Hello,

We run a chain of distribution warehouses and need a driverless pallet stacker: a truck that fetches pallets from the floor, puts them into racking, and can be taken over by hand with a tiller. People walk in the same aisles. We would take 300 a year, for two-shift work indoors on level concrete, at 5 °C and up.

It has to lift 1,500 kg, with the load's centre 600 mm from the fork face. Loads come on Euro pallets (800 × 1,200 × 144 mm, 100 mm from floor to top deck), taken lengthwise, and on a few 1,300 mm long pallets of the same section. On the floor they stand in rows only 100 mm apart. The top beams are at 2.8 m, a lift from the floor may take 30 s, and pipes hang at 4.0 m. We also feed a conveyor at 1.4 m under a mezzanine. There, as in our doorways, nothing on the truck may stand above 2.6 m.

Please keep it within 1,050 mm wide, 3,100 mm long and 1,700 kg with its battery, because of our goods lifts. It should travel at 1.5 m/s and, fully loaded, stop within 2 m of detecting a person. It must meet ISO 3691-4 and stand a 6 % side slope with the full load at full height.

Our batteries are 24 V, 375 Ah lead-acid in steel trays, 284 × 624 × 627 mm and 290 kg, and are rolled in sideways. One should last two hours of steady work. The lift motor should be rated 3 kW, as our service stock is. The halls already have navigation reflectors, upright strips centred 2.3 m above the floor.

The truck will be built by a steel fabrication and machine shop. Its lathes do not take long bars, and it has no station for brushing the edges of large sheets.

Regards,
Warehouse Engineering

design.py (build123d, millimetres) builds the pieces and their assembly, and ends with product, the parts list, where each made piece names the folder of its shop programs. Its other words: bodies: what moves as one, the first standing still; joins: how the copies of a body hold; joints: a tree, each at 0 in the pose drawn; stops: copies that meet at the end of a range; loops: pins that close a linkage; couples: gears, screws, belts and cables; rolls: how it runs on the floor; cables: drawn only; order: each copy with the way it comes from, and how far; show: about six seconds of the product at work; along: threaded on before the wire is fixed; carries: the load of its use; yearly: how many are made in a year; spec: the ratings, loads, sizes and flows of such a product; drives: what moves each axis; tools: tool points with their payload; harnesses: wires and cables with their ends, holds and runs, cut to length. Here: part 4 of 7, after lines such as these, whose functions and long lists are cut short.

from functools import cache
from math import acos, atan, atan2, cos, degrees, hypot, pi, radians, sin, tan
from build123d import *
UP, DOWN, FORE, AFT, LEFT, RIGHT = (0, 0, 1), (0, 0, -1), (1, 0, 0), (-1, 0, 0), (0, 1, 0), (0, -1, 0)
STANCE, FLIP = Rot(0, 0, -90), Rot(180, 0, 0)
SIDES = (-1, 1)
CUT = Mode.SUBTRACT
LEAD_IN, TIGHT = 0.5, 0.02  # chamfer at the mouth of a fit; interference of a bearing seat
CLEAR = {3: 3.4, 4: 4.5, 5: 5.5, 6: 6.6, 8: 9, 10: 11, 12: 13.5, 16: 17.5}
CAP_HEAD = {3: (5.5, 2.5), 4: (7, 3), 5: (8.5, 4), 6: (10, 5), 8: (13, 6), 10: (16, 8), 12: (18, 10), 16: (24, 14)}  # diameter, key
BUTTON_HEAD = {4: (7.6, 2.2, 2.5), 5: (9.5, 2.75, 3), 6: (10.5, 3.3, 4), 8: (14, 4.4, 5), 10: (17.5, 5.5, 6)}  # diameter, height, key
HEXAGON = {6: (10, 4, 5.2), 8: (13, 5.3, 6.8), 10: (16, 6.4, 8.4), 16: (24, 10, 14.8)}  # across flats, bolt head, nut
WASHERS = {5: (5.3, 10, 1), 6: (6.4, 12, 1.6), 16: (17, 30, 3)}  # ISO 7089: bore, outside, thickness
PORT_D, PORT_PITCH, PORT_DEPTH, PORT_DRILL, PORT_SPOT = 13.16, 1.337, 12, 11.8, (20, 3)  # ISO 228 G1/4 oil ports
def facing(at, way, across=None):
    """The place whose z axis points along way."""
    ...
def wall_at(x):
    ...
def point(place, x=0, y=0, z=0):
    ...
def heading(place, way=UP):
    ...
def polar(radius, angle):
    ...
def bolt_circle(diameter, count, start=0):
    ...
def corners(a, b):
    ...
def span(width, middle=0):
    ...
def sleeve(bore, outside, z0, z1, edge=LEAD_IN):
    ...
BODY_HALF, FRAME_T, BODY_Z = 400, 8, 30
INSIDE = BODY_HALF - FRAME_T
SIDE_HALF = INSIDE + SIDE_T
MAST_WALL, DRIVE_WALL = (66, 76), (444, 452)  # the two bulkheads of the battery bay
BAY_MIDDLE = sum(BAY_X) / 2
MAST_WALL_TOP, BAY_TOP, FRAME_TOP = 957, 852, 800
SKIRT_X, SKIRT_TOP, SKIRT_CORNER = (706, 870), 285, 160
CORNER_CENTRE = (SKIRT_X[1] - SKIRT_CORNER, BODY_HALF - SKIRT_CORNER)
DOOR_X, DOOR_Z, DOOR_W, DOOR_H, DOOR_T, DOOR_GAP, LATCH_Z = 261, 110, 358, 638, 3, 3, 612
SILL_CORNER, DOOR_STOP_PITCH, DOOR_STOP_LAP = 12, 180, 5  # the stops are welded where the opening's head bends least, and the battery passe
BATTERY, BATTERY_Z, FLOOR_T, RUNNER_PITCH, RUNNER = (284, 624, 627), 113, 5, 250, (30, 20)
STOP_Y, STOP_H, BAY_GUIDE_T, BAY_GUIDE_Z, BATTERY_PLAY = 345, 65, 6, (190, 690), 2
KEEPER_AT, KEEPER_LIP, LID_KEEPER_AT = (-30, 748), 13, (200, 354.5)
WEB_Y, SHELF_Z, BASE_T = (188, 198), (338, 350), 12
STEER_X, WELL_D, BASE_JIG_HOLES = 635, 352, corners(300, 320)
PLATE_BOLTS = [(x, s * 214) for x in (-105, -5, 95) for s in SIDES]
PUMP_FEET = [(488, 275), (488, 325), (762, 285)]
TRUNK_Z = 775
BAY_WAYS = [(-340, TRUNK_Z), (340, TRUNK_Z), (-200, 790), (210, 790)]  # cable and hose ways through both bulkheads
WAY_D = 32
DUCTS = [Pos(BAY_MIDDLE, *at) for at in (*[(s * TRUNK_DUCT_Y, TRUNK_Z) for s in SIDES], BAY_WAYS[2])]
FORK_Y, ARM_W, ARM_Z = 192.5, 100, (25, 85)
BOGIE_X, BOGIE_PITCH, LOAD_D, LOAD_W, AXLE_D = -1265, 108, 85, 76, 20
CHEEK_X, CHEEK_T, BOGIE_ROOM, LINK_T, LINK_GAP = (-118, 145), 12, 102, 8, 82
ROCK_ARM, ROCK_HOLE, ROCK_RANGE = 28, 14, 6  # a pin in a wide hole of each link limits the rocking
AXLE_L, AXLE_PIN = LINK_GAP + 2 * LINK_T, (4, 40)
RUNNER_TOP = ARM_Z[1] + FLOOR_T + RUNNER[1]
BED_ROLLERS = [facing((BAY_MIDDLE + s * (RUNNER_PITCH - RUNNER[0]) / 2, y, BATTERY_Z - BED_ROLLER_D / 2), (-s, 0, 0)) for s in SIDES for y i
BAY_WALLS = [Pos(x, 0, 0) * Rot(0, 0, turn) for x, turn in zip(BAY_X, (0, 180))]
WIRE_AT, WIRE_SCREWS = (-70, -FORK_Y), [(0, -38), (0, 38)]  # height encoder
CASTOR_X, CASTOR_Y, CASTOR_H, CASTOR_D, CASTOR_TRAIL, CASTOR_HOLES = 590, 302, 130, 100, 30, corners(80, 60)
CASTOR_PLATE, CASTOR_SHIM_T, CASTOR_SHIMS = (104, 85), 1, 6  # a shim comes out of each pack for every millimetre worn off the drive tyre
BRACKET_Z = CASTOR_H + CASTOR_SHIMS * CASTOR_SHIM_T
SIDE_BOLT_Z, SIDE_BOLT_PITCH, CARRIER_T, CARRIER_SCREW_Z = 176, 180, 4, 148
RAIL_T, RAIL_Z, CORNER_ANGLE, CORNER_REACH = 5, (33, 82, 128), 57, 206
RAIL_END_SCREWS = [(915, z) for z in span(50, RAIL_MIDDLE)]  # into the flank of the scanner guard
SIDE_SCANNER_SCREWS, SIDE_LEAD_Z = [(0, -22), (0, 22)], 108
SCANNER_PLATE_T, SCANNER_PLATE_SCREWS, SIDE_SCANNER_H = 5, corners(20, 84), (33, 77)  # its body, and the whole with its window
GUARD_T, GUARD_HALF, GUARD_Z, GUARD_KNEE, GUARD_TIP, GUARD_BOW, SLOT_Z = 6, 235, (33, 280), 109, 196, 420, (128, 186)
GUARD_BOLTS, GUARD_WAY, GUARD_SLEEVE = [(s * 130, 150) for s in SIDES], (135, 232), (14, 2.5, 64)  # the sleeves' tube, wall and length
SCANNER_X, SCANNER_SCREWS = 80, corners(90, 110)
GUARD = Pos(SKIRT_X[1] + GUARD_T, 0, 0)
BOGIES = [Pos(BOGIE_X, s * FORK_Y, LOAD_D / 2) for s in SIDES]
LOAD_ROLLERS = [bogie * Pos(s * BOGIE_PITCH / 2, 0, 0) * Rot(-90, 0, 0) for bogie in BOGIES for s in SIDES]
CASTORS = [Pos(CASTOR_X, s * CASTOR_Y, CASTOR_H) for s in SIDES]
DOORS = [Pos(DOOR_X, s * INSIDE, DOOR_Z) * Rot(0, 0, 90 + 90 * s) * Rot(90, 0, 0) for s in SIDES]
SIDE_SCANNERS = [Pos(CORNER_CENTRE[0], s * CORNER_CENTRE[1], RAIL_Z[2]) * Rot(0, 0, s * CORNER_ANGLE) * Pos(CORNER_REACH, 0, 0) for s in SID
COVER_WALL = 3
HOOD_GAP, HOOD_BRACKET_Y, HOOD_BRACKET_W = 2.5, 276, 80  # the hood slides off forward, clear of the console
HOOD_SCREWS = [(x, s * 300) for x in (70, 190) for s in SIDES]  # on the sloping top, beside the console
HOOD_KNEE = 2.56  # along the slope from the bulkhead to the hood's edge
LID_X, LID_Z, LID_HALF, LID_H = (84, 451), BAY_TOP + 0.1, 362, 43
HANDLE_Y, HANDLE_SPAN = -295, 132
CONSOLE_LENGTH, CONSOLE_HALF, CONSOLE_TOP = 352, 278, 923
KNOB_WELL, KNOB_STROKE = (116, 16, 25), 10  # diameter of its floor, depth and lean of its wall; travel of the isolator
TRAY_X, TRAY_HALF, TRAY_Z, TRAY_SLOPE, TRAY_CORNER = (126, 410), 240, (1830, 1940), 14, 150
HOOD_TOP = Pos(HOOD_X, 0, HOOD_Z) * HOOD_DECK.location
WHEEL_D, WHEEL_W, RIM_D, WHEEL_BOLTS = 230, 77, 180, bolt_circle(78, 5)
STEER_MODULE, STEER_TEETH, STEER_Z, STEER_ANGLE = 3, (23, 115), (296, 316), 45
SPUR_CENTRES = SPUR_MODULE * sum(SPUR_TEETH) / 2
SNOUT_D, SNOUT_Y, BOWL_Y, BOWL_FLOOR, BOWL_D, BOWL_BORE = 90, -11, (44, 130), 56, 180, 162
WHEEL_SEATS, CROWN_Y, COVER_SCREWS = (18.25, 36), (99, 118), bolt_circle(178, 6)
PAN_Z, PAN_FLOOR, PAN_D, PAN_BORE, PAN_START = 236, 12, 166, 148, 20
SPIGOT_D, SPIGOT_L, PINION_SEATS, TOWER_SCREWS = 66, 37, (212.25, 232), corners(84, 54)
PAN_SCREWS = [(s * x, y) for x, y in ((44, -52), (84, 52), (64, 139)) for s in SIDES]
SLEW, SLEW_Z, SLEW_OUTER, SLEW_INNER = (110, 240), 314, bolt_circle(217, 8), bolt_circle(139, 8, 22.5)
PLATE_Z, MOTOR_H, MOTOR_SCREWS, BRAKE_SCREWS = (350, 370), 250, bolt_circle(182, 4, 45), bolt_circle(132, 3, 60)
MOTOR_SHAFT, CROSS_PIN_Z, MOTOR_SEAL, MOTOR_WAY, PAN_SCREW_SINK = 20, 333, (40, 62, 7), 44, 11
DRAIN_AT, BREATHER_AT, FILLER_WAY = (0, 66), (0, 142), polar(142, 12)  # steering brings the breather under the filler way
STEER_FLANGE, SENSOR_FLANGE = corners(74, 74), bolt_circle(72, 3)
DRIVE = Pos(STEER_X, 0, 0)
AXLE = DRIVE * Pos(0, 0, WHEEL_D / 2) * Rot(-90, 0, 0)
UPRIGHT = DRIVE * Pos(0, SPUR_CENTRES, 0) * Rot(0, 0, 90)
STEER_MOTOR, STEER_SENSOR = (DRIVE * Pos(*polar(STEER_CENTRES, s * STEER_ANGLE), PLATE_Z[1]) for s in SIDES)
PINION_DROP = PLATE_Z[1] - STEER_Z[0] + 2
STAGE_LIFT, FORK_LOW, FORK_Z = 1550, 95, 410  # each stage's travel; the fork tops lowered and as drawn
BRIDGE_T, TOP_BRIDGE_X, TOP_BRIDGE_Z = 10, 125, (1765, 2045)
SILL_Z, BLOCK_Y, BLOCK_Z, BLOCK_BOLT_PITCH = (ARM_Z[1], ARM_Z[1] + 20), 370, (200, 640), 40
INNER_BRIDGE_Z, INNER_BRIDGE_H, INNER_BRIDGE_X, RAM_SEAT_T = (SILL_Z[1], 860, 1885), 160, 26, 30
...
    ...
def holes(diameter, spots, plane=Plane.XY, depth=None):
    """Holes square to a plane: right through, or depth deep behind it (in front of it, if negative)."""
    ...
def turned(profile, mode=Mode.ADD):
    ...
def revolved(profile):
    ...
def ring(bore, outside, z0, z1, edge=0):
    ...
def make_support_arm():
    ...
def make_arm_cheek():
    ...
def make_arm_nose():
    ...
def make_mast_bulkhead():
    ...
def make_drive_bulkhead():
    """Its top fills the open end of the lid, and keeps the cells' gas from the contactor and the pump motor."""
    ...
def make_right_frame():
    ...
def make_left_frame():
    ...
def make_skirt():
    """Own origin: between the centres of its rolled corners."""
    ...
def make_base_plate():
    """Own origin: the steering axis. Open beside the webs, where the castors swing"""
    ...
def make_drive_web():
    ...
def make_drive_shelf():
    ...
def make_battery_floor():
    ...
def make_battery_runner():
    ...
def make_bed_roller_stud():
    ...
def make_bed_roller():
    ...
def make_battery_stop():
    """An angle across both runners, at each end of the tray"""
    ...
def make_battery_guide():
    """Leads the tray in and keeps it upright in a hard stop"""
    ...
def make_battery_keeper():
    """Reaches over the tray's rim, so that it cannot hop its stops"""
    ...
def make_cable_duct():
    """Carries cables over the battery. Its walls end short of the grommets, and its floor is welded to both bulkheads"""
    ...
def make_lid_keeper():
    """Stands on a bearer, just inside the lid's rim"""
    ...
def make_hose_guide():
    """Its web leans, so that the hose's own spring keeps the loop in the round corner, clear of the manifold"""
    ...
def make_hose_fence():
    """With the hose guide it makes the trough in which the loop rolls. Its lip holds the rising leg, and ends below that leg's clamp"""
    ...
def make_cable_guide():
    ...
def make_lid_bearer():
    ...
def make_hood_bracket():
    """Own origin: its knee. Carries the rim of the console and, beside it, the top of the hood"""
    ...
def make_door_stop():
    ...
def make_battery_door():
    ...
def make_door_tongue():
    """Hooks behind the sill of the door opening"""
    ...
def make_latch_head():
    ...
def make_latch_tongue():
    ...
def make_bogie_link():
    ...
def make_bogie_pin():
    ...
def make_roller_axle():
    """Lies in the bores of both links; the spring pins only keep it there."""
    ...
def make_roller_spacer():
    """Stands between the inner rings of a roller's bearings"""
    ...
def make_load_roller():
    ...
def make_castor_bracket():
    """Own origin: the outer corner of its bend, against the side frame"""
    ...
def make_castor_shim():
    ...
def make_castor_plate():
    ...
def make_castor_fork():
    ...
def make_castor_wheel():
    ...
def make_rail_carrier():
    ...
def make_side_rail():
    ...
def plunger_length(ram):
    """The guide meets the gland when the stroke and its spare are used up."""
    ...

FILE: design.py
def panel_line(inset=0):
    return both_sides([(232, inset - BOX_HALF), (BOX_FRONT - 27 - inset, inset - BOX_HALF, 22), (BOX_FRONT - inset, -284, 60)], 1)


def make_box_body():
    """Floor, back and roof in one sheet. Heights count from its underside."""
    back, height, inset = MAST_WALL[0], BOX_Z[1] - BOX_Z[0], PANEL_T + 0.5
    wall = Plane((0, 0, -BOX_Z[0]), LEFT, FORE)
    with BuildPart() as body:
        slab(band([(BOX_FRONT, height), (back, height, 3), (back, 0, 3), (BOX_FRONT, 0)], BOX_T, Plane.XZ), 2 * BOX_HALF)
        pad(outline([(0, -BOX_HALF), (226, -BOX_HALF), *panel_line(inset), (226, BOX_HALF), (0, BOX_HALF)]), height, UP, Mode.INTERSECT)
        for s in SIDES:
            slab(window(span(60, s * (POST_Y + 15)), span(30, TRUNK_TOP), 10, wall.offset(back)), 10, CUT)
        holes(CLINCH_HOLE, unit_holes("Computer") + unit_holes("Safety controller"), wall)
        holes(4, clip_holes("box"), wall)
        holes(3, board_holes("Interface board"), wall)
        holes(12.5, AERIALS, Plane.XY.offset(height), 10)
        holes(CLINCH_HOLE, ROOF_SCREWS, Plane.XY.offset(height), 10)
        holes(RISER_D, [RISER_AT], Plane.XY.offset(height), 10)
    return body.part


def make_roof_rib():
    """An angle across the roof, which stiffens it and screens the gap under the top bridge."""
    depth, length, height = ROOF_RIB
    with BuildPart() as rib:
        slab(band([(0, height), (0, 0, 3), (depth, 0)], BOX_T, Plane.XZ), length)
        block((0, 3 * BOX_T), ROOF_RIB_GAP, (0, height), mode=CUT)
        holes(CLEAR[5], [(x - ROOF_RIB_X, y) for x, y in ROOF_SCREWS])
    return rib.part


def make_box_side():
    wall = Plane((0, 0, -BOX_Z[0]), FORE, RIGHT)
    grille = wall.shift_origin((SOUNDER_AT[0], 0, SOUNDER_AT[1] - BOX_Z[0]))
    with BuildPart() as side:
        slab(window((MAST_WALL[0], BOX_SIDE_X), BOX_Z, 3, wall), POST_OUT - BOX_HALF)
        for opening in ([(-44, -44, 2), (16, -44, 2), (-44, 36, 2)], [(24, 44, 2), (-40, 44, 2), (24, -42, 2)], [(31, -44, 2), (46, -44, 2), (46, 44, 2), (31, 44, 2)]):
            slab(outline(opening, grille), 10, CUT)
        holes(CLEAR[5], SOUNDER_SCREWS, grille)
        holes(CLEAR[5], [(PANEL_SCREW_X, z) for row in PANEL_SCREW_Z for z in row], wall)
        holes(BUTTON_HOLE, [LAMP_AT, SERVICE_AT], wall)
        holes(5, EARTH_SCREWS, wall)
    return side.part


def below_seam(gap):
    """All that lies under the arched seam between cover and fascia; heights count from the seam."""
    return outline([(y, z + gap, *r) for y, z, *r in both_sides([(450, -200), (450, 0), *ARCH])], Plane.YZ)


def make_box_cover():
    with BuildPart() as cover:
        pad(band(panel_line(), PANEL_T), BOX_Z[1] - SEAM_Z)
        pad(below_seam(0.5), 400, FORE, CUT)
        holes(CLINCH_HOLE, [(PANEL_SCREW_X, z - SEAM_Z) for z in PANEL_SCREW_Z[1]], Plane.XZ)
    return cover.part


def make_fascia():
    face = Plane((0, 0, DISPLAY_Z - SEAM_Z), LEFT, FORE)
    with BuildPart() as fascia:
        pad(band(panel_line(), PANEL_T, Plane.XY.offset(BOX_Z[0] - SEAM_Z)), 200)
        pad(below_seam(-0.5), 400, FORE, Mode.INTERSECT)
        pad(window(span(DISPLAY[0] - 26), span(DISPLAY[1] - 18), 3, face), 400, FORE, CUT)
        holes(CLEAR[4], DISPLAY_SCREWS, face)
        holes(BUTTON_HOLE, [(y, 0) for y in (*BUTTON_Y, STOP_BUTTON_Y)], face)
        holes(CLINCH_HOLE, [(PANEL_SCREW_X, z - SEAM_Z) for z in PANEL_SCREW_Z[0]], Plane.XZ)
    return fascia.part


def make_display():
    with BuildPart() as display:
        block(span(DISPLAY[0]), span(DISPLAY[1]), (0, 10), 7)
        block(span(DISPLAY[0] - 28), span(DISPLAY[1] - 20), (-30, 0), 4)
        block(span(124), span(50, 4), (8, 10), mode=CUT)
        for x, y in [(s * 76, v) for s in SIDES for v in (-14, 4, 22)] + [(u, -33) for u in range(-50, 51, 20)]:
            block(span(13, x), span(9, y), (10, 11), 2)
        boss(14, 12, (0, 0, -30), DOWN)
        holes(4, DISPLAY_SCREWS, Plane.XY, -8)
    return display.part


def make_display_glass():
    with BuildPart() as glass:
        block(span(124), span(50, 4), (8, 9.5))
    return glass.part


def make_panel_button():
    return revolved([(0, -40), (19, -40), (19, -14), (22, -14), (22, 0), (29, 0), (28, 8, 1), (23, 8), (22, 11, 1), (0, 11)])


def make_reset_button():
    with BuildPart() as button:
        add(make_panel_button())
        block(span(30), span(38), (0, 6), 3)
    return button.part


def make_key_switch():
    with BuildPart() as switch:
        add(make_panel_button())
        slab(window(span(20), (10, 32), 5, Plane.YZ), 3)
    return switch.part


def make_stop_button():
    return revolved([(0, -40), (19, -40), (19, -14), (22, -14), (22, 0), (44, 0), (44, 3), (30, 12), (0, 12)])


def make_stop_head():
    with BuildPart() as head:
        revolve(outline([(0, 0), (11, 0), (11, 8), (19, 8), (19, 24, 9), (0, 24)], Plane.XZ))
    return head.part


def make_button_station():
    with BuildPart() as station:
        block(span(42), span(212), (0, 14), 6)
        for v in STATION_BUTTONS:
            boss(30, 3, (0, v, 14))
        holes(CLEAR[4], STATION_SCREWS)
    return station.part


def make_station_cap():
    return revolved([(0, 0), (23, 0), (22, 7, 2), (0, 7)])


def make_station_collar():
    return revolved([(0, 0), (40, 0), (40, 3), (30, 9), (0, 9)])


def make_side_lamp():
    with BuildPart() as lamp:
        revolve(outline([(0, -22), (11, -22), (11, 0), (47, 0), (46, 16, 12), (18, 24, 60), (0, 24)], Plane.XZ))
    return lamp.part

def make_sounder():
    with BuildPart() as sounder:
        block(span(92), span(124), (-8, 0), 5)
        for x, y in SOUNDER_SCREWS:
            boss(11, 8, (x, y, 0), DOWN)
        turned([(0, -42), (48, -42), (84, -8), (0, -8)])
        turned([(0, -12), (24, -12), (78, 0), (0, 0)], CUT)
        holes(5, SOUNDER_SCREWS)
    return sounder.part


def make_aerial():
    return revolved([(0, -14), (12, -14), (12, 0), (20, 0), (20, 8), (13, 12), (12, 90), (8, 136, 2), (0, 136)])


# ---------------------------------------------------------------- sensor head


def make_head_bracket():
    """A shelf for beacons and laser post, and a web on the top bridge. Heights count from the shelf."""
    with BuildPart() as bracket:
        slab(band([(155, 0), (TOP_BRIDGE_X, 0, 5), (TOP_BRIDGE_X, TRAY_Z[0] + 4.5 - HEAD_SHELF_Z)], HEAD_T, Plane.XZ), 390)
        pad(outline(both_sides([(155, 295, 20), (245, 295, 20), (265, 195, 20), (TRAY_X[1] - 5, 70, 30)], 1)), HEAD_T, DOWN)
        holes(CLEAR[10], [(y, z - HEAD_SHELF_Z) for y, z in HEAD_BOLTS], Plane.YZ)
        holes(20, [(LASER_POST_X, 0), *BEACONS], Plane.XY, HEAD_T)
        holes(24, [CAMERA_AT], Plane.XY, HEAD_T)
        holes(CLEAR[5], [(x + u, y + v) for x, y in BEACONS for u, v in BEACON_SCREWS], Plane.XY, HEAD_T)
    return bracket.part


def make_tray_flange():
    heel = (TOP_BRIDGE_X + HEAD_T - TRAY_X[0] + (COVER_WALL + TRAY_FLANGE_T) * sin(radians(TRAY_SLOPE))) / cos(radians(TRAY_SLOPE))
    with BuildPart() as flange:
        pad(outline(both_sides([(heel, 195), (135, 195, 10)], 1)), TRAY_FLANGE_T)
        holes(6, TRAY_SCREWS)
        holes(RISER_D, [(RISER_AT[0] - TRAY_X[0], RISER_AT[1])])
    return flange.part


def make_laser_post():
    height = PLATFORM_Z - HEAD_SHELF_Z
    with BuildPart() as post:
        turned(sleeve(LASER_POST_D - 5, LASER_POST_D, 0, height, 0))
        holes(16, [(0, height - 16)], Plane.YZ, LASER_POST_D)
    return post.part


def make_post_collar():
    with BuildPart() as collar:
        turned(POST_COLLAR)
        holes(8, [(0, COLLAR_KNOB_Z)], Plane.YZ, -40)
    return collar.part


def make_collar_knob():
    """Own origin: its tip, which takes up the play of the post in the collar."""
    return revolved([(0, 0), (8, 0, 1), (8, 25), (14, 25), (14, 33), (22, 37), (22, 62, 3), (0, 62)])


def make_canopy_leg():
    with BuildPart() as leg:
        boss(16, CANOPY_Z - HEAD_SHELF_Z)
    return leg.part


def canopy_holes(size):
    holes(size, CANOPY_SCREWS, Plane((-LASER_POST_X, 0, 0)))
    holes(CLEAR[5], CAMERA_SCREWS, Plane((CAMERA_AT[0] - LASER_POST_X, CAMERA_AT[1], 0)))


def make_canopy_plate():
    """Own origin: the laser post."""
    back, front = CANOPY_X[0] + 16 - LASER_POST_X, CANOPY_X[1] - 18 - LASER_POST_X
    with BuildPart() as plate:
        pad(outline(both_sides([(back, CANOPY_HALF - 20, 10), (front, CANOPY_HALF - 20, 10), (40, 34, 20)], 1)), CANOPY_T)
        holes(LASER_POST_D + 0.3, [(0, 0)])
        canopy_holes(5)
    return plate.part


def make_canopy():
    with BuildPart() as canopy:
        block([x - LASER_POST_X for x in CANOPY_X], span(2 * CANOPY_HALF), (0, 8), 15)
        canopy_holes(CLEAR[6])
    return canopy.part


def make_laser_platform():
    post = LASER_POST_X - LASER_X
    with BuildPart() as platform:
        pad(outline(both_sides([(post - 22, 20, 10), (-80, 80, 12), (80, 80, 12)], 1)), 5)
        holes(6, LEVEL_STUDS)
    return platform.part


def make_laser_plate():
    """Levelled between nuts on four studs."""
    with BuildPart() as plate:
        pad(outline(both_sides([(-64, 30, 10), (-80, 52, 5), (-80, 80, 12), (80, 80, 12)], 1)), 5, DOWN)
        holes(CLEAR[6], LEVEL_STUDS + LASER_SCREWS)
    return plate.part


def make_navigation_laser():
    with BuildPart() as laser:
        revolve(outline([(0, 0), (62, 0), (62, 12), (56, 14), (54, 40, 30), (42, 82, 60), (51, 130, 60), (53, 165, 5), (0, 165)], Plane.XZ))
        turned(sleeve(86, 120, 92, 93.5, 0), CUT)  # the gap under its turning head
        boss(26, 12, (*polar(47, -115), 136), (*polar(1, -115), 0), CUT)  # its window
        boss(14, 10, (-50, 0, 30), AFT)
        holes(6, LASER_SCREWS, Plane.XY, -12)
    return laser.part


def make_scanner_cheek():
    """Own origin: the front edge of the shelf."""
    nose = TRAY_X[1] - 5
    with BuildPart() as cheek:
        pad(outline([(-105, 0), (1, 0), (8, -28, 5), (45, -72, 10), (85, -80, 10), (125, -25, 10), (70, 50, 15), (-30, 50, 15)], Plane.XZ), 5, LEFT)
        holes(CLEAR[5], [(x - nose, z - HEAD_SHELF_Z) for x, _, z in (point(OBSTACLE, z=along) for along in OBSTACLE_SCREW_Z)], Plane.XZ)
        holes(5, [(CHEEK_SCREW[0] - nose, CHEEK_SCREW[1] - HEAD_SHELF_Z)], Plane.XZ)
    return cheek.part


def make_obstacle_scanner():
    with BuildPart() as scanner:
        block(span(2 * OBSTACLE_HALF), span(2 * OBSTACLE_HALF), (0, 72), 12)
        turned([(0, 72), (58, 72), (62, 86), (84, 90), (86, 138, 6), (0, 138)])
        holes(5, [(0, z) for z in OBSTACLE_SCREW_Z], Plane.XZ.offset(-31), -10)
    return scanner.part


def make_camera():
    with BuildPart() as camera:
        block(span(56), span(150), (-56, 0), 6)
        boss(34, 10, (28, 0, -28), FORE)
        boss(22, 3, (38, 0, -28), AFT, CUT)
        holes(5, CAMERA_SCREWS, Plane.XY, 12)
    return camera.part


def make_beacon():
    with BuildPart() as base:
        turned([(0, 0), (84, 0), (84, 12), (72, 16), (72, 30), (0, 30)])
        holes(5, BEACON_SCREWS, Plane.XY, -12)
    return base.part


def make_beacon_lens():
    return revolved([(0, 30), (86, 30, 3), (80, 85, 8), (0, 85)])


# ---------------------------------------------------------------- supply, controllers and boards


def unit_feet(name):
    width, height, _ = UNITS[name]["size"]
    return corners(width - 14, height - 14) if height > 100 else [(u, 0) for u in span(width - 14)]


def unit_holes(name):
    return [(UNITS[name]["at"][1] + u, UNITS[name]["at"][2] + v) for u, v in unit_feet(name)]


def unit_place(name):
    return facing(UNITS[name]["at"], FORE)


def board_feet(name):
    return corners(*(side - 12 for side in BOARDS[name]["size"])) + [(0, v) for v in span(BOARDS[name]["size"][1] - 12)]


def board_holes(name):
    return [(BOARDS[name]["at"][1] + u, BOARDS[name]["at"][2] + v) for u, v in board_feet(name)]


def board_place(name):
    return facing(BOARDS[name]["at"], FORE) * Pos(0, 0, STANDOFF_H)


def clip_holes(wall):
    return [at for name, at, *_ in TIES.values() if name == wall]


def tie_place(wall, at, turn, behind):
    face, thickness = TIE_WALLS[wall]
    return face * Pos(*at, -thickness * behind) * Rot(180 * behind, 0, turn)


def clamp_holes(wall):
    return [point(TIE_WALLS[wall][0].inverse() * tie_place(*clamp), CLAMP_REACH)[:2] for clamp in CLAMPS.values() if clamp[0] == wall]


def stud(place):
    """An M8 power terminal."""
    boss(18, STUD_H, point(place), heading(place))
    boss(8, STUD_H + 12, point(place), heading(place))


def make_unit(name):
    unit = UNITS[name]
    width, height, depth = unit["size"]
    with BuildPart() as case:
        block(span(width), span(height), (0, 4), 5)
        extrude(window(span(width - 28), span(height - 2), 8), depth, taper=3)
        for u, v in unit["studs"]:
            stud(Pos(u, v, depth))
        for u, v, wide, high in unit["sockets"]:
            block(span(wide, u), span(high, v), (depth, depth + STUD_H), 5)
        holes(CLEAR[5], unit_feet(name))
    return case.part


def make_cooling_plate():
    middle = Plane((-sum(COOLING_Y) / 2, -sum(COOLING_Z) / 2, 0))
    with BuildPart() as plate:
        pad(window(COOLING_Y, COOLING_Z, 6, middle), COOLING_T)
        holes(CLEAR[6], COOLING_SCREWS, middle)
        holes(5, [p for name, unit in UNITS.items() if unit["at"][0] == COOL_X for p in unit_holes(name)], middle)
    return plate.part


def bare_board(size, screws):
    with BuildPart() as board:
        block(span(size[0]), span(size[1]), (0, BOARD_T))
        holes(3.2, screws)
    return board.part


def make_distribution_board():
    x, y = SOCKETS["Distribution board"]["J1"][0]
    with BuildPart() as board:
        add(bare_board(BOARDS["Distribution board"]["size"], board_feet("Distribution board")))
        holes(3, [(x + s * 8, y - 3.2) for s in SIDES])  # the pegs of the Mega-Fit socket
    return board.part


def make_interface_board():
    return bare_board(BOARDS["Interface board"]["size"], board_feet("Interface board"))


def make_tiller_board():
    return bare_board(TILLER_BOARD, TILLER_BOARD_SCREWS)


def make_battery():
    """DIN 43535 tray of twelve cells, with their links, vent plugs and angled terminals below the rim."""
    depth, width, height = BATTERY
    cells = [(x, y) for x in span(depth / 2 - 6) for y in range(-250, 251, 100)]
    with BuildPart() as battery:
        block(span(depth), span(width), (0, height), 5)
        block(span(depth - 8), span(width - 8), (height - 42, height), 2, CUT)
        holes(25, [(x, height - 24) for x in span(180)], Plane.XZ)
        for x, y in BATTERY_POLES:
            boss(26, POLE_H, (x, y, height - 42))
        for x, y in cells:
            boss(30, 20, (x, y, height - 42))
            if y < cells[-1][1]:
                block(span(22, x + 42 * (1 if y % 200 == 50 else -1)), (y + 5, y + 95), (height - 42, height - 26), 10)
    return battery.part


def make_battery_socket():
    with BuildPart() as socket:
        block(span(106), span(44), (-4, 0), 5)
        block(span(70), span(32), (-50, 22), 4)
        block(span(60), span(24), (-50, -15), 3, CUT)
        for place in SOCKET_STUDS:
            stud(place)
        holes(CLEAR[5], [(y - PLUG_AT[0], 0) for y, _ in PLUG_SCREWS])
    return socket.part


def make_battery_plug():
    with BuildPart() as plug:
        block(span(60), span(24 + 2 * TIGHT), (-50, -15), 3)
        block(span(70), span(32), (-110, -50), 4)
    return plug.part


def make_isolator():
    with BuildPart() as isolator:
        block(span(70), span(60), (-80, 0), 6)
        turned([(0, 0), (13.1, 0), (13.1, -34), (20.1, -34), (20.1, -40 - KNOB_STROKE), (0, -40 - KNOB_STROKE)], CUT)
        for place in ISOLATOR_STUDS:
            stud(place)
        holes(5, ISOLATOR_SCREWS, Plane.XY, 12)
    return isolator.part


def make_isolator_stem():
    return revolved([(0, -40), (20, -40), (20, -34), (13, -34), (13, 124), (8, 124), (8, 133, LEAD_IN), (0, 133)])


def make_isolator_knob():
    return revolved([(8, 124), (86, 124), (86, 139, 3), (0, 139), (0, 135), (8, 135)])


def make_pump_unit():
    """Tank, valve block with lowering solenoid, and upright motor."""
    with BuildPart() as pump:
        block((-150, 150), span(96), (0, 6), 10)
        block(span(236), span(112), (6, 270), 18)
        block((-118, 40), span(100), (270, 315), 4)
        boss(108, 140, (-65, 0, 315))
        block((-98, -32), (-52, -30), (318, 345), 3)
        boss(36, 50, (40, -20, 292), FORE)
        boss(22, 50, (40, 24, 292), FORE)
        for place in PUMP_STUDS:
            stud(place)
        holes(CLEAR[8], [(x - PUMP.position.X, y - PUMP.position.Y) for x, y in PUMP_FEET], Plane.XY, -6)
        holes(8, STAY_HOLES, Plane.XZ.offset(-50), -14)
    return pump.part


def make_pump_stay():
    """Own origin: the outer corner of its bend. Steadies the valve block on a fourth rubber mount."""
    back, side = DRIVE_WALL[1] + 20, STAY_AT[0] - STAY_Y
    with BuildPart() as stay:
        slab(band([(STAY_SCREW_X[1] + 14 - back, 0), (0, 0, 6), (0, side - 15)], STAY_T), 36)
        holes(CLEAR[8], [(x - back, 0) for x in STAY_SCREW_X], Plane.XZ)
        holes(CLEAR[8], [(side, 0)], Plane.YZ)
    return stay.part


def make_rubber_mount():
    return revolved([(0, -10), (8, -10, LEAD_IN), (8, 0), (30, 0), (30, 20), (8, 20), (8, 8), (0, 8)])


def make_grommet(hole, wall):
    return revolved([(hole - 4, -wall - 1.5), (hole + 4, -wall - 1.5, 1), (hole + 4, -wall), (hole, -wall), (hole, 0), (hole + 4, 0), (hole + 4, 1.5, 1), (hole - 4, 1.5)])


def make_cable_bush():
    return revolved([(12, -19.8), (16.6, -19.8, 1), (16.6, 0), (20, 0), (20, 1.5, 1), (12, 1.5)])


def make_cable_clip():
    with BuildPart() as clip:
        block(span(20), span(12), (0, CLIP_Z + 4), 2)
        holes(4.8, [(0, CLIP_Z)], Plane.YZ)
        block(span(20), span(1), (CLIP_Z, 20), mode=CUT)
    return clip.part


def make_tie_mount():
    with BuildPart() as mount:
        block(span(14), span(14), (0, 8), 3)
        block(span(20), span(6), (3, 5.5), mode=CUT)
        boss(4, 6, way=DOWN)
    return mount.part


def make_hose_clamp(hose):
    height = hose / 2 + CLAMP_WALL
    with BuildPart() as clamp:
        boss(2 * height - 0.4, 15, (0, -7.5, height), LEFT)
        block((0, CLAMP_REACH + 7), span(15), (0, 2))
        holes(hose, [(0, height)], Plane.XZ)
        holes(CLEAR[5], [(CLAMP_REACH, 0)])
    return clamp.part


# ---------------------------------------------------------------- standard parts


def headed_pin(diameter, grip):
    """A pin with its head below z = 0 and a circlip groove beyond the grip."""
    groove, thickness, _ = CIRCLIPS[diameter]
    head, shank, start, end = diameter + min(10, 0.75 * diameter), diameter - 0.04, grip + 0.2, grip + thickness + 0.3
    return [(0, -4), (head, -4, 1), (head, 0), (shank, 0), (shank, start), (groove, start), (groove, end), (shank, end), (shank, end + 3.5, 1), (0, end + 3.5)]


def hexagon(across, z0, z1, mode=Mode.ADD):
    pad(outline(bolt_circle(across / cos(pi / 6), 6), Plane.XY.offset(z0)), z1 - z0, UP, mode)


@cache
def make_screw(name):
    kind, size, length = name.split()[0], *(float(v) for v in name.split()[-1].lstrip("M").split("x"))
    shank = [(0, -length), (size, -length, min(0.6, size / 8))]
    with BuildPart() as screw:
        if kind == "Cap":
            head, key = CAP_HEAD[size]
            turned([*shank, (size, 0), (head, 0), (head, size, size / 12), (0, size)])
            hexagon(key, size * 0.45, size, CUT)
        elif kind == "Button":
            head, height, key = BUTTON_HEAD[size]
            turned([*shank, (size, 0), (head, 0), (head, 0.15 * height), (0.9 * head, 0.4 * height), (0.5 * head, height), (0, height)])
            hexagon(key, height * 0.4, height, CUT)
        elif kind == "Hexagon":
            turned([*shank, (size, 0), (0, 0)])
            hexagon(HEXAGON[size][0], 0, HEXAGON[size][1])
        else:
            turned([*shank, (size, 0), (5.5, 0), (5.5, 2.4, 0.9), (0, 2.4)])
            hexagon(2.2, 1, 2.4, CUT)
    return screw.part


def make_nut(size, across, height):
    with BuildPart() as nut:
        hexagon(across, 0, height)
        holes(size, [(0, 0)])
    return nut.part


def make_washer(size):
    bore, outside, thickness = WASHERS[size]
    return ring(bore, outside, 0, thickness)


def make_clinch_nut():
    return revolved([(5, -0.9), (CLINCH_HOLE, -0.9), (CLINCH_HOLE, 0), (8.7, 0), (8.7, 2), (5, 2)])


def make_shaft_nut(size, outside, height):
    with BuildPart() as nut:
        turned(sleeve(size, outside, 0, height, 0))
        with PolarLocations(outside / 2, 4):
            Box(4, 5, 3 * height, mode=CUT)
    return nut.part


def make_standoff():
    with BuildPart() as standoff:
        hexagon(5.5, -STANDOFF_H, 0)
        boss(3, 6, (0, 0, -STANDOFF_H), DOWN)
        holes(3, [(0, 0)], Plane.XY, 6)
    return standoff.part


def make_pin(diameter, length):
    return revolved([(0, 0), (diameter, 0, 0.3), (diameter, length, 0.3), (0, length)])


def make_split_pin(size, shaft):
    """Lies through a shaft along z, its eye above it and its legs bent apart below."""
    wire, leg = size - 0.4, 9
    with BuildPart() as pin:
        for s in SIDES:
            with BuildLine(Plane.XZ) as line:
                x, z, (aside, down) = s * wire / 4, -shaft / 2 - 2, polar(leg, s * 60 - 90)
                FilletPolyline((x, shaft / 2 + 1.5), (x, z), (x + aside, z + down), radius=3)
            with BuildSketch(Plane.XY.offset(shaft / 2 + 1.5)):
                Circle(wire / 2)
                with Locations((s * (wire / 2 + 0.05), 0)):
                    Rectangle(wire, wire, mode=Mode.INTERSECT)
            sweep(path=line.line)
        with BuildSketch(Plane.XZ), Locations((0, shaft / 2 + wire)):
            Circle(wire)
            Circle(wire / 2, mode=CUT)
        extrude(amount=wire / 2, both=True)
    return pin.part


def make_key(size):
    """Stands in a shaft along z, toward +x."""
    width, height, length, depth = KEYS[size]
    with BuildPart() as key:
        with BuildSketch(Plane.YZ.offset(-depth)):
            SlotOverall(length, width, rotation=90)
        extrude(amount=height)
    return key.part


def make_circlip(shaft):
    groove, thickness, width = CIRCLIPS[shaft]
    with BuildPart() as clip:
        turned(sleeve(groove, groove + 2 * width, 0, thickness, 0))
        block((0, shaft), span(3), (0, thickness), mode=CUT)
    return clip.part


def make_ball_race(name, outer):
    bore, outside, width = BEARINGS[name]
    middle = bore + 0.32 * (outside - bore)
    return ring(middle + 0.1, outside, 0, width, 0.3) if outer else ring(bore, middle, 0, width, 0.3)


def make_taper_race(name, outer):
    """The outer ring's back lies on z = 0, the inner ring's at the full width."""
    bore, outside, width = BEARINGS[name]
    track = lambda z: outside - 12 + z / 2
    if outer:
        return revolved([(track(0), 0), (outside, 0, 1), (outside, width - 3.25), (track(width - 3.25), width - 3.25)])
    return revolved([(bore, 1.25), (track(1.25) - 0.1, 1.25), (track(width - 3) - 0.1, width - 3), (bore + 13, width - 3), (bore + 13, width), (bore, width, 1)])


def make_shaft_seal(shaft, outside, width):
    return revolved([(shaft, width - 2), (shaft + 4, 0), (outside, 0), (outside, width), (outside - 4, width), (outside - 4, 2), (shaft + 7, 2), (shaft + 5, width - 1), (shaft, width - 1)])


def make_o_ring(bore, cord):
    with BuildPart() as seal:
        Torus((bore + cord) / 2, cord / 2)
    return seal.part


# ---------------------------------------------------------------- places of the small parts


def on(place, spots, z=0):
    return [place * Pos(u, v, z) for u, v in spots]


def under(place, spots, z=0):
    return [place * Pos(u, v, z) * FLIP for u, v in spots]


def on_all(places, z):
    return [place * Pos(0, 0, z) for place in places]


def on_sides(half, spots):
    return [facing((x, s * half, z), (0, s, 0)) for s in SIDES for x, z in spots]


def ram_at(ram, key, rise=0):
    return Pos(0, 0, ram[key] + rise)


MIDDLE = [(0, 0)]
MOTOR, COLUMN, LASER = DRIVE * Pos(0, 0, PLATE_Z[1]), TILLER * Pos(0, 0, COLUMN_Z), Pos(LASER_X, 0, LASER_Z)
WHEEL_BEARINGS = [AXLE * Pos(0, 0, WHEEL_SEATS[0]) * FLIP, AXLE * Pos(0, 0, WHEEL_SEATS[1])]
PINION_BEARINGS = [UPRIGHT * Pos(0, 0, PINION_SEATS[0]) * FLIP, UPRIGHT * Pos(0, 0, PINION_SEATS[1])]
GUIDE_ROLLERS = MAST_ROLLERS + CARRIAGE_ROLLERS
SIDE_ROLLERS = [roller * facing((0, 0, SIDE_ROLLER_Z), FORE) for roller in GUIDE_ROLLERS]
BLEEDERS = [place * facing((ram["neck"] / 2 - BLEED_SPOT[1], 0, ram["top"] + BLEED_Z), FORE) for place, ram in zip((*SIDE_RAMS, CENTRE), (SIDE_RAM, SIDE_RAM, CENTRE_RAM))]
SHEAVE_PIN = SHEAVE * Pos(0, 0, SHEAVE_GAP / 2 + CHEEK_PLATE_T) * FLIP
KEY_BOARD = KEY_FACE * Pos(0, 0, -TILLER_BOARD_GAP - BOARD_T)
FORK_HUB = Pos(0, 0, FORK_Z) * unit_place("Fork hub")
MANIFOLD_PLACE = wall_at(MAST_WALL[0]) * Pos(*BAY_WAYS[3])
COUPLINGS = [MANIFOLD_PLACE, *[MANIFOLD_PLACE * facing((u, s * MANIFOLD[1] / 2, -MANIFOLD[2] / 2), (0, s, 0)) for u, s in MANIFOLD_OUTLETS],
             *[place * facing((ram["tube"] / 2 - PORT_SPOT[1], 0, ram["seat"] + FOOT_PORT_Z), FORE) for place, ram in zip((*SIDE_RAMS, CENTRE * Rot(0, 0, 90)), (SIDE_RAM, SIDE_RAM, CENTRE_RAM))]]
PLUG_SEATS = [AXLE * Pos(*DRAIN_AT, BOWL_Y[1] + 7), MANIFOLD_PLACE * facing((MANIFOLD[0] / 2, 0, -MANIFOLD[2] / 2), FORE)]
FORK_CLIPS = [facing((x, s * (FORK_Y - offset), FORK_Z + FORK_WAY[1]), (0, s * way, 0)) for s in SIDES
              for row, offset, way in ((RIB_CLIP_X, RIB_Y + RIB_T / 2, -1), (WALL_CLIP_X, FORK_W / 2 - FORK_T, 1)) for x in row]
TIE_MOUNTS = [tie_place(*tie) for tie in TIES.values()]
HOSE_CLAMPS = {name: tie_place(*clamp) for name, clamp in CLAMPS.items()}
GROMMETS = {  # hole, wall, the copies that they sit in, and their places on the wall's face
    "drive bulkhead": (WAY_D, FRAME_T, ["Drive bulkhead-1"] * 4, on(wall_at(DRIVE_WALL[1]), BAY_WAYS)),
    "mast bulkhead": (WAY_D, 10, ["Mast bulkhead-1"] * 3, on(wall_at(MAST_WALL[1]), [(-POST_Y, TRUNK_Z), (POST_Y, TRUNK_Z), BAY_WAYS[2]])),
    "corners": (16, FRAME_T, ["Skirt-1"] * 2, [p * facing((SKIRT_CORNER - CORNER_REACH, 0, SIDE_LEAD_Z - RAIL_Z[2]), FORE) for p in SIDE_SCANNERS]),
    "nose": (24, FRAME_T, ["Skirt-1"], on(wall_at(SKIRT_X[1]), [GUARD_WAY])),
    "posts": (24, POST[2], ["Frame post-1", "Frame post-2"], on(wall_at(MAST_WALL[0]), [(s * POST_Y, TRUNK_TOP) for s in SIDES])),
    "box": (RISER_D, BOX_T, ["Box body-1"], [Pos(*RISER_AT, BOX_Z[1])]),
    "shelf": (24, HEAD_T, ["Head bracket-1"], [Pos(*CAMERA_AT, HEAD_SHELF_Z)]),
}
FIXINGS = {  # each set of screws, and the faces that their heads bear on; those in metal are class 10.9, set with medium thread locker
    "castors": ("Cap screw M10x25", [p for castor in CASTORS for p in on(castor, CASTOR_HOLES, BRACKET_Z - CASTOR_H + 10)]),
    "side bolts": ("Hexagon bolt M16x50", on_sides(SIDE_HALF + CARRIER_T + WASHERS[16][2], [(x, SIDE_BOLT_Z) for x in span(SIDE_BOLT_PITCH, CASTOR_X)])),
    "side screws": ("Button screw M8x30", on_sides(SIDE_HALF + CARRIER_T, [(CASTOR_X, SIDE_BOLT_Z)])),
    "carriers": ("Button screw M6x12", on_sides(SIDE_HALF + CARRIER_T, [(x, CARRIER_SCREW_Z) for x in span(SIDE_BOLT_PITCH, CASTOR_X)])),
    "rail ends": ("Button screw M6x10", on_sides(GUARD_HALF + CARRIER_T, RAIL_END_SCREWS)),
    "side scanners": ("Cap screw M5x12", [p for scanner in SIDE_SCANNERS for p in on(scanner, SIDE_SCANNER_SCREWS)]),
    "scanner plates": ("Button screw M5x14", [p for scanner in SIDE_SCANNERS for p in on(scanner, SCANNER_PLATE_SCREWS, RAIL_T)]),
    "guard": ("Hexagon bolt M8x80", on(GUARD * wall_at(0), GUARD_BOLTS, GUARD_SLEEVE[2])),
    "front scanner": ("Button screw M6x16", on(GUARD * Pos(SCANNER_X, 0), SCANNER_SCREWS, GUARD_Z[1])),
    "battery stops": ("Cap screw M8x20", on(Pos(BAY_MIDDLE, 0), corners(RUNNER_PITCH, 2 * STOP_Y), RUNNER_TOP + BAY_GUIDE_T)),
    "hood": ("Button screw M6x12", on(HOOD_TOP, HOOD_SCREWS, WASHERS[6][2])),
    "handle": ("Button screw M6x10", under(Pos(sum(LID_X) / 2, HANDLE_Y), [(x, 0) for x in span(HANDLE_SPAN, -25)], LID_Z + LID_H - COVER_WALL)),
    "plinth": ("Cap screw M5x16", on(TILLER, PLINTH_SCREWS, CONSOLE_TOP + MOULD_WALL)),
    "wheel": ("Hexagon bolt M10x25", under(AXLE, WHEEL_BOLTS, -WHEEL_W / 2)),
    "gear cover": ("Cap screw M6x16", on(AXLE, COVER_SCREWS, BOWL_Y[1] + 7)),
    "drain plug": ("Hexagon bolt M10x12", on_all(PLUG_SEATS[:1], PLUG_SEAL[2])),
    "tower": ("Cap screw M10x25", on(DRIVE * Pos(0, SPUR_CENTRES), TOWER_SCREWS, PAN_Z + PAN_FLOOR - 1)),
    "pan": ("Cap screw M8x25", on(DRIVE, PAN_SCREWS, STEER_Z[1] - PAN_SCREW_SINK)),
    "outer ring": ("Cap screw M8x30", on(DRIVE, SLEW_OUTER, SLEW_Z + 22)),
    "inner ring": ("Cap screw M8x30", on(DRIVE, SLEW_INNER, PLATE_Z[1] - 9)),
    "traction motor": ("Cap screw M10x25", on(DRIVE, MOTOR_SCREWS, PLATE_Z[1] + 12)),
    "brake": ("Cap screw M6x65", on(DRIVE, BRAKE_SCREWS, PLATE_Z[1] + MOTOR_H + 55)),
    "steering motor": ("Cap screw M6x25", on(STEER_MOTOR, STEER_FLANGE, 10)),
    "steering pinion": ("Cap screw M8x20", under(STEER_MOTOR, MIDDLE, -PINION_DROP - 4)),
    "steering encoder": ("Cap screw M4x10", on(STEER_SENSOR, SENSOR_FLANGE, 4)),
    "drive plate": ("Cap screw M12x35", on(DRIVE, PLATE_BOLTS, PLATE_Z[1])),
    "mast": ("Cap screw M12x30", on(wall_at(MAST_WALL[1]), MAST_BOLTS)),
    "carriage stops": ("Cap screw M12x25", on(wall_at(BRIDGE_T), [(s * LIFT_STOP_Y, LIFT_STOP_Z + z) for s in SIDES for z in LIFT_STOP_SCREWS])),
    "bleeders": ("Hexagon bolt M6x8", on_all(BLEEDERS, BLEED_SEAL[2])),
    "hose clamps": ("Cap screw M5x10", [clamp * Pos(CLAMP_REACH, 0, 2) for clamp in HOSE_CLAMPS.values()]),

    "side feet": ("Cap screw M10x35", [ram * Pos(0, 0, SILL_Z[0]) * FLIP for ram in SIDE_RAMS]),
    "side guides": ("Cap screw M10x45", [ram * ram_at(SIDE_RAM, "end", -plunger_length(SIDE_RAM) - GUIDE_H) * FLIP for ram in SIDE_RAMS]),
    "ram lugs": ("Cap screw M10x35", [ram * ram_at(SIDE_RAM, "end", 20) for ram in SIDE_RAMS]),
    "centre foot": ("Cap screw M12x45", under(CENTRE, MIDDLE, CENTRE_RAM["seat"] - RAM_SEAT_T)),
    "centre guide": ("Cap screw M16x45", under(CROSSHEAD, MIDDLE, -plunger_length(CENTRE_RAM) - GUIDE_H)),
    "crosshead": ("Cap screw M12x25", on(CROSSHEAD, MIDDLE, 8)),
    "manifold": ("Cap screw M6x35", under(MANIFOLD_PLACE, MANIFOLD_SCREWS, -MANIFOLD[2])),
    "manifold plug": ("Hexagon bolt M10x12", on_all(PLUG_SEATS[1:], PLUG_SEAL[2])),
    "height encoder": ("Cap screw M5x12", on(Pos(*WIRE_AT), WIRE_SCREWS, ARM_Z[1] + 4)),
    "spacer cover": ("Button screw M5x10", on(CARRIAGE, [(x, y) for x in SPACER_SCREW_X for y in GUSSETS], SPACER_BOX[3][1] + 2)),
    "Fork hub": ("Cap screw M5x12", on(FORK_HUB, unit_feet("Fork hub"), 4)),
    "column bracket": ("Hexagon bolt M8x16", on(wall_at(DRIVE_WALL[1] + 8), COLUMN_BOLTS)),
    "column": ("Cap screw M8x25", under(TILLER, COLUMN_SCREWS, COLUMN_Z - 8)),
    "angle sensor": ("Cap screw M4x10", under(TILLER, ANGLE_SCREWS, COLUMN_Z - 12)),
    "isolator": ("Cap screw M5x16", on(ISOLATOR, ISOLATOR_SCREWS, 8)),
    "yoke": ("Cap screw M8x16", on(TILLER, YOKE_SCREWS, YOKE_Z + YOKE_T)),
    "shroud": ("Button screw M6x40", on_sides(SHROUD_SCREW_Y, [(TILLER_X, PIVOT_Z)])),
    "tiller head": ("Button screw M5x10", [TILLER_ARM * Rot(0, 0, 90) * p for p in on_sides(ARM_TUBE[0] / 2 + NECK_PAD, [(y, NECK_SCREW_Z) for y in span(NECK_SCREW_PITCH)])]),
    "drive switch": ("Button screw M5x14", [TILLER_HEAD * Rot(0, 0, 90) * p for p in on_sides(SWITCH_SPIGOT[0] / 2 + MOULD_WALL, SWITCH_SCREWS)]),
    "shells": ("Tapping screw 2.9x13", on(TILLER_HEAD * wall_at(MOULD_WALL), SHELL_SCREWS)),
    "keypad": ("Tapping screw 2.9x9.5", on(TILLER_HEAD * KEY_FACE, KEYPAD_SCREWS, 3)),
    "Tiller board": ("Tapping screw 2.9x9.5", under(TILLER_HEAD * KEY_BOARD, TILLER_BOARD_SCREWS)),
    "posts": ("Button screw M10x25", on(wall_at(MAST_WALL[1]), POST_BOLTS)),
    "stations": ("Cap screw M4x20", [p for station in STATIONS for p in on(station, STATION_SCREWS, 14)]),
    "mast guard": ("Button screw M6x12", on(wall_at(MAST_WALL[0] + 4), PANE_SCREWS, WASHERS[6][2])),
    "fascia": ("Button screw M5x8", on_sides(POST_OUT, [(PANEL_SCREW_X, z) for z in PANEL_SCREW_Z[0]])),
    "box cover": ("Button screw M5x8", on_sides(POST_OUT, [(PANEL_SCREW_X, z) for z in PANEL_SCREW_Z[1]])),
    "sounders": ("Button screw M5x14", on_sides(POST_OUT, [(SOUNDER_AT[0] + u, SOUNDER_AT[1] + v) for u, v in SOUNDER_SCREWS])),
    "earth": ("Button screw M5x8", on_sides(POST_OUT, EARTH_SCREWS)),
    "roof rib": ("Button screw M5x8", on(Pos(), ROOF_SCREWS, BOX_Z[1] + BOX_T)),
    "head earth": ("Button screw M5x8", [facing((CHEEK_SCREW[0], OBSTACLE_HALF, CHEEK_SCREW[1]), RIGHT)]),
    "display": ("Cap screw M4x8", under(wall_at(BOX_FRONT - PANEL_T) * Pos(0, DISPLAY_Z), DISPLAY_SCREWS)),
    "head bracket": ("Hexagon bolt M10x16", on(wall_at(TOP_BRIDGE_X + HEAD_T), HEAD_BOLTS)),
    "tray": ("Button screw M6x12", under(TRAY_FLOOR, TRAY_SCREWS, -WASHERS[6][2])),
    "beacons": ("Cap screw M5x12", [p for spot in BEACONS for p in under(Pos(*spot), BEACON_SCREWS, HEAD_SHELF_Z - HEAD_T)]),
    "canopy": ("Button screw M5x14", on(Pos(), CANOPY_SCREWS, CANOPY_Z + CANOPY_T + 8 + WASHERS[5][2])),
    "camera": ("Button screw M5x20", on(Pos(*CAMERA_AT), CAMERA_SCREWS, CANOPY_Z + CANOPY_T + 8 + WASHERS[5][2])),
    "laser": ("Cap screw M6x16", under(Pos(LASER_X, 0), LASER_SCREWS, LASER_Z - 5)),
    "obstacle scanner": ("Cap screw M5x12", [OBSTACLE * facing((0, 36, z), LEFT) for z in OBSTACLE_SCREW_Z]),
    "cooling plate": ("Cap screw M6x16", on(wall_at(COOL_X), COOLING_SCREWS)),
    **{name: ("Cap screw M5x10", on(unit_place(name), unit_feet(name), 4)) for name in UNITS if name != "Fork hub"},
    **{name: ("Cap screw M3x6", on(board_place(name), board_feet(name), BOARD_T)) for name in BOARDS},
    "battery socket": ("Cap screw M5x12", under(wall_at(DRIVE_WALL[0] - 4), PLUG_SCREWS)),
    "pump": ("Cap screw M8x16", on(Pos(), PUMP_FEET, SHELF_Z[1] + 26)),
    "stay": ("Cap screw M8x16", on(STAY_MOUNT, MIDDLE, 20 + STAY_T)),
    "valve block": ("Cap screw M8x16", [facing((x, STAY_Y, STAY_AT[1]), LEFT) for x in STAY_SCREW_X]),
}
ON_WASHERS = {5: ("canopy", "camera"), 6: ("hood", "mast guard", "tray"), 16: ("side bolts",)}  # the sets that bear on plastics, or on thin painted plate


def washer_places(size):
    return [place for screw_set in ON_WASHERS[size] for place in on_all(FIXINGS[screw_set][1], -WASHERS[size][2])]


def screws(name):
    return [STANCE * place * make_screw(name) for screw, places in FIXINGS.values() if screw == name for place in places]


def grommet_places(hole, wall):
    return [place for entry in GROMMETS.values() if entry[:2] == (hole, wall) for place in entry[3]]


def at_each(places, piece):
    return [STANCE * place * piece for place in places]


if __name__ == "__main__":
    assembly = Compound(children=[
        STANCE * Pos(DRIVE_WALL[0], 0, 0) * make_drive_bulkhead(),  # Drive bulkhead-1
        STANCE * Pos(MAST_WALL[0], 0, 0) * make_mast_bulkhead(),  # Mast bulkhead-1
        *at_each([Pos(BOGIE_X + BOGIE_ROOM, s * FORK_Y, ARM_Z[1]) for s in SIDES], make_support_arm()),  # Support arm
        *at_each([bogie * Pos(0, y, 0) for bogie in BOGIES for y in span(ARM_W + CHEEK_T)], make_arm_cheek()),  # Arm cheek
        *at_each([bogie * p * FLIP for bogie in BOGIES for p in on_sides(ARM_W / 2 + CHEEK_T, [(ROCK_ARM, 0)])], make_pin(8, 20)),  # Bogie stop pin
        *at_each([bogie * Pos(-BOGIE_ROOM, 0, 0) for bogie in BOGIES], make_arm_nose()),  # Arm nose
        STANCE * Pos(0, -SIDE_HALF, 0) * make_right_frame(),  # Right frame-1
        STANCE * Pos(0, SIDE_HALF, 0) * make_left_frame(),  # Left frame-1
        STANCE * Pos(CORNER_CENTRE[0], 0, 0) * make_skirt(),  # Skirt-1
        STANCE * Pos(STEER_X, 0, BODY_Z) * make_base_plate(),  # Base plate-1
        *at_each([Pos(DRIVE_WALL[1], s * sum(WEB_Y) / 2, BODY_Z + BASE_T) for s in SIDES], make_drive_web()),  # Drive web
        *at_each([Pos(DRIVE_WALL[1], s * WEB_Y[0], sum(SHELF_Z) / 2) * Rot(90 - 90 * s, 0, 0) for s in SIDES], make_drive_shelf()),  # Drive shelf
        STANCE * Pos(BAY_MIDDLE, 0, ARM_Z[1]) * make_battery_floor(),  # Battery floor-1
        *at_each([Pos(x, 0, RUNNER_TOP - RUNNER[1] / 2) for x in span(RUNNER_PITCH, BAY_MIDDLE)], make_battery_runner()),  # Battery runner
        *at_each(BED_ROLLERS, make_bed_roller_stud()),  # Bed roller stud
        *at_each(BED_ROLLERS, make_bed_roller()),  # Bed roller
        *at_each([wall * Pos(0, 0, z) for wall in BAY_WALLS for z in BAY_GUIDE_Z], make_battery_guide()),  # Battery guide
        *at_each([Pos(0, *KEEPER_AT) * wall for wall in BAY_WALLS], make_battery_keeper()),  # Battery keeper
        *at_each([Pos(BAY_MIDDLE, s * BATTERY[1] / 2, RUNNER_TOP) * Rot(0, 0, 90 - 90 * s) for s in SIDES], make_battery_stop()),  # Battery stop
        *at_each([Pos(BAY_MIDDLE, s * LID_HALF, BAY_TOP) * Rot(0, 0, 90 - 90 * s) * FLIP for s in SIDES], make_lid_bearer()),  # Lid bearer
        *at_each([Pos(LID_KEEPER_AT[0], s * LID_KEEPER_AT[1], BAY_TOP) for s in SIDES], make_lid_keeper()),  # Lid keeper
        *at_each(DUCTS, make_cable_duct()),  # Cable duct
        STANCE * HOSE_GUIDE * make_hose_guide(),  # Hose guide-1
        STANCE * HOSE_FENCE * make_hose_fence(),  # Hose fence-1
        STANCE * Pos(CABLE_GUIDE_AT) * make_cable_guide(),  # Cable guide-1
        *at_each([Pos(point(HOOD_TOP, -HOOD_KNEE, s * HOOD_BRACKET_Y, -COVER_WALL)) for s in SIDES], make_hood_bracket()),  # Hood bracket
        *at_each([door * Pos(u, DOOR_H - DOOR_STOP_LAP) for door in DOORS for u in span(DOOR_STOP_PITCH)], make_door_stop()),  # Door stop
        *at_each(DOORS, make_battery_door()),  # Battery door
        *at_each(DOORS, make_door_tongue()),  # Door tongue
        *at_each([door * Pos(0, LATCH_Z, DOOR_T) for door in DOORS], make_latch_head()),  # Latch head
        *at_each([door * Pos(0, LATCH_Z) for door in DOORS], make_latch_tongue()),  # Latch tongue
        *at_each([bogie * Rot(-90 * s, 0, 0) * Pos(0, 0, LINK_GAP / 2) for bogie in BOGIES for s in SIDES], make_bogie_link()),  # Bogie link
        *at_each([bogie * Rot(90 * s, 0, 0) * Pos(0, 0, -ARM_W / 2 - CHEEK_T) for bogie, s in zip(BOGIES, SIDES)], make_bogie_pin()),  # Bogie pin
        *at_each([bogie * Rot(90 * s, 0, 0) * Pos(0, 0, ARM_W / 2 + CHEEK_T + 0.25) for bogie, s in zip(BOGIES, SIDES)], make_circlip(AXLE_D)),  # Bogie circlip
        *at_each(on_all(LOAD_ROLLERS, -AXLE_L / 2), make_roller_axle()),  # Roller axle
        *at_each([roller * facing((0, -AXLE_PIN[1] / 2, z), LEFT) for roller in LOAD_ROLLERS for z in span(LINK_GAP + LINK_T)], make_pin(*AXLE_PIN)),  # Axle pin
        *at_each(LOAD_ROLLERS, make_load_roller()),  # Load roller
        *at_each([roller * Pos(0, 0, z) for roller in LOAD_ROLLERS for z in (-LOAD_W / 2, LOAD_W / 2 - 14)], make_ball_race("6204", True)),  # Roller bearing outer
        *at_each([roller * Pos(0, 0, z) for roller in LOAD_ROLLERS for z in (-LOAD_W / 2, LOAD_W / 2 - 14)], make_ball_race("6204", False)),  # Roller bearing inner
        *at_each([roller * Pos(0, 0, z) for roller in LOAD_ROLLERS for z in (-LINK_GAP / 2, LOAD_W / 2)], ring(20.2, 28, 0, 3)),  # Roller shim
        *at_each(LOAD_ROLLERS, make_roller_spacer()),  # Roller spacer
        *at_each([Pos(CASTOR_X, s * INSIDE, BRACKET_Z) * Rot(0, 0, 90 - 90 * s) for s in SIDES], make_castor_bracket()),  # Castor bracket
        *at_each([p * FLIP for p in on_sides(INSIDE - 10, [(x, SIDE_BOLT_Z) for x in span(SIDE_BOLT_PITCH, CASTOR_X)])], make_nut(16, 24, 13)),  # Weld nut
        *at_each([castor * Pos(0, 0, k * CASTOR_SHIM_T) for castor in CASTORS for k in range(CASTOR_SHIMS)], make_castor_shim()),  # Castor shim
        *at_each(CASTORS, make_castor_plate()),  # Castor plate
        *at_each(CASTORS, make_castor_fork()),  # Castor fork
        *at_each([castor * Pos(-CASTOR_TRAIL, 0, CASTOR_D / 2 - CASTOR_H) * Rot(90, 0, 0) for castor in CASTORS], make_castor_wheel()),  # Castor wheel
        *at_each([Pos(CASTOR_X, s * (SIDE_HALF + CARRIER_T / 2), SIDE_BOLT_Z) for s in SIDES], make_rail_carrier()),  # Rail carrier
        *at_each([Pos(CORNER_CENTRE[0], s * CORNER_CENTRE[1], z + RAIL_T / 2) * Rot(90 - 90 * s, 0, 0) for s in SIDES for z in RAIL_Z[::2]], make_side_rail()),  # Side rail
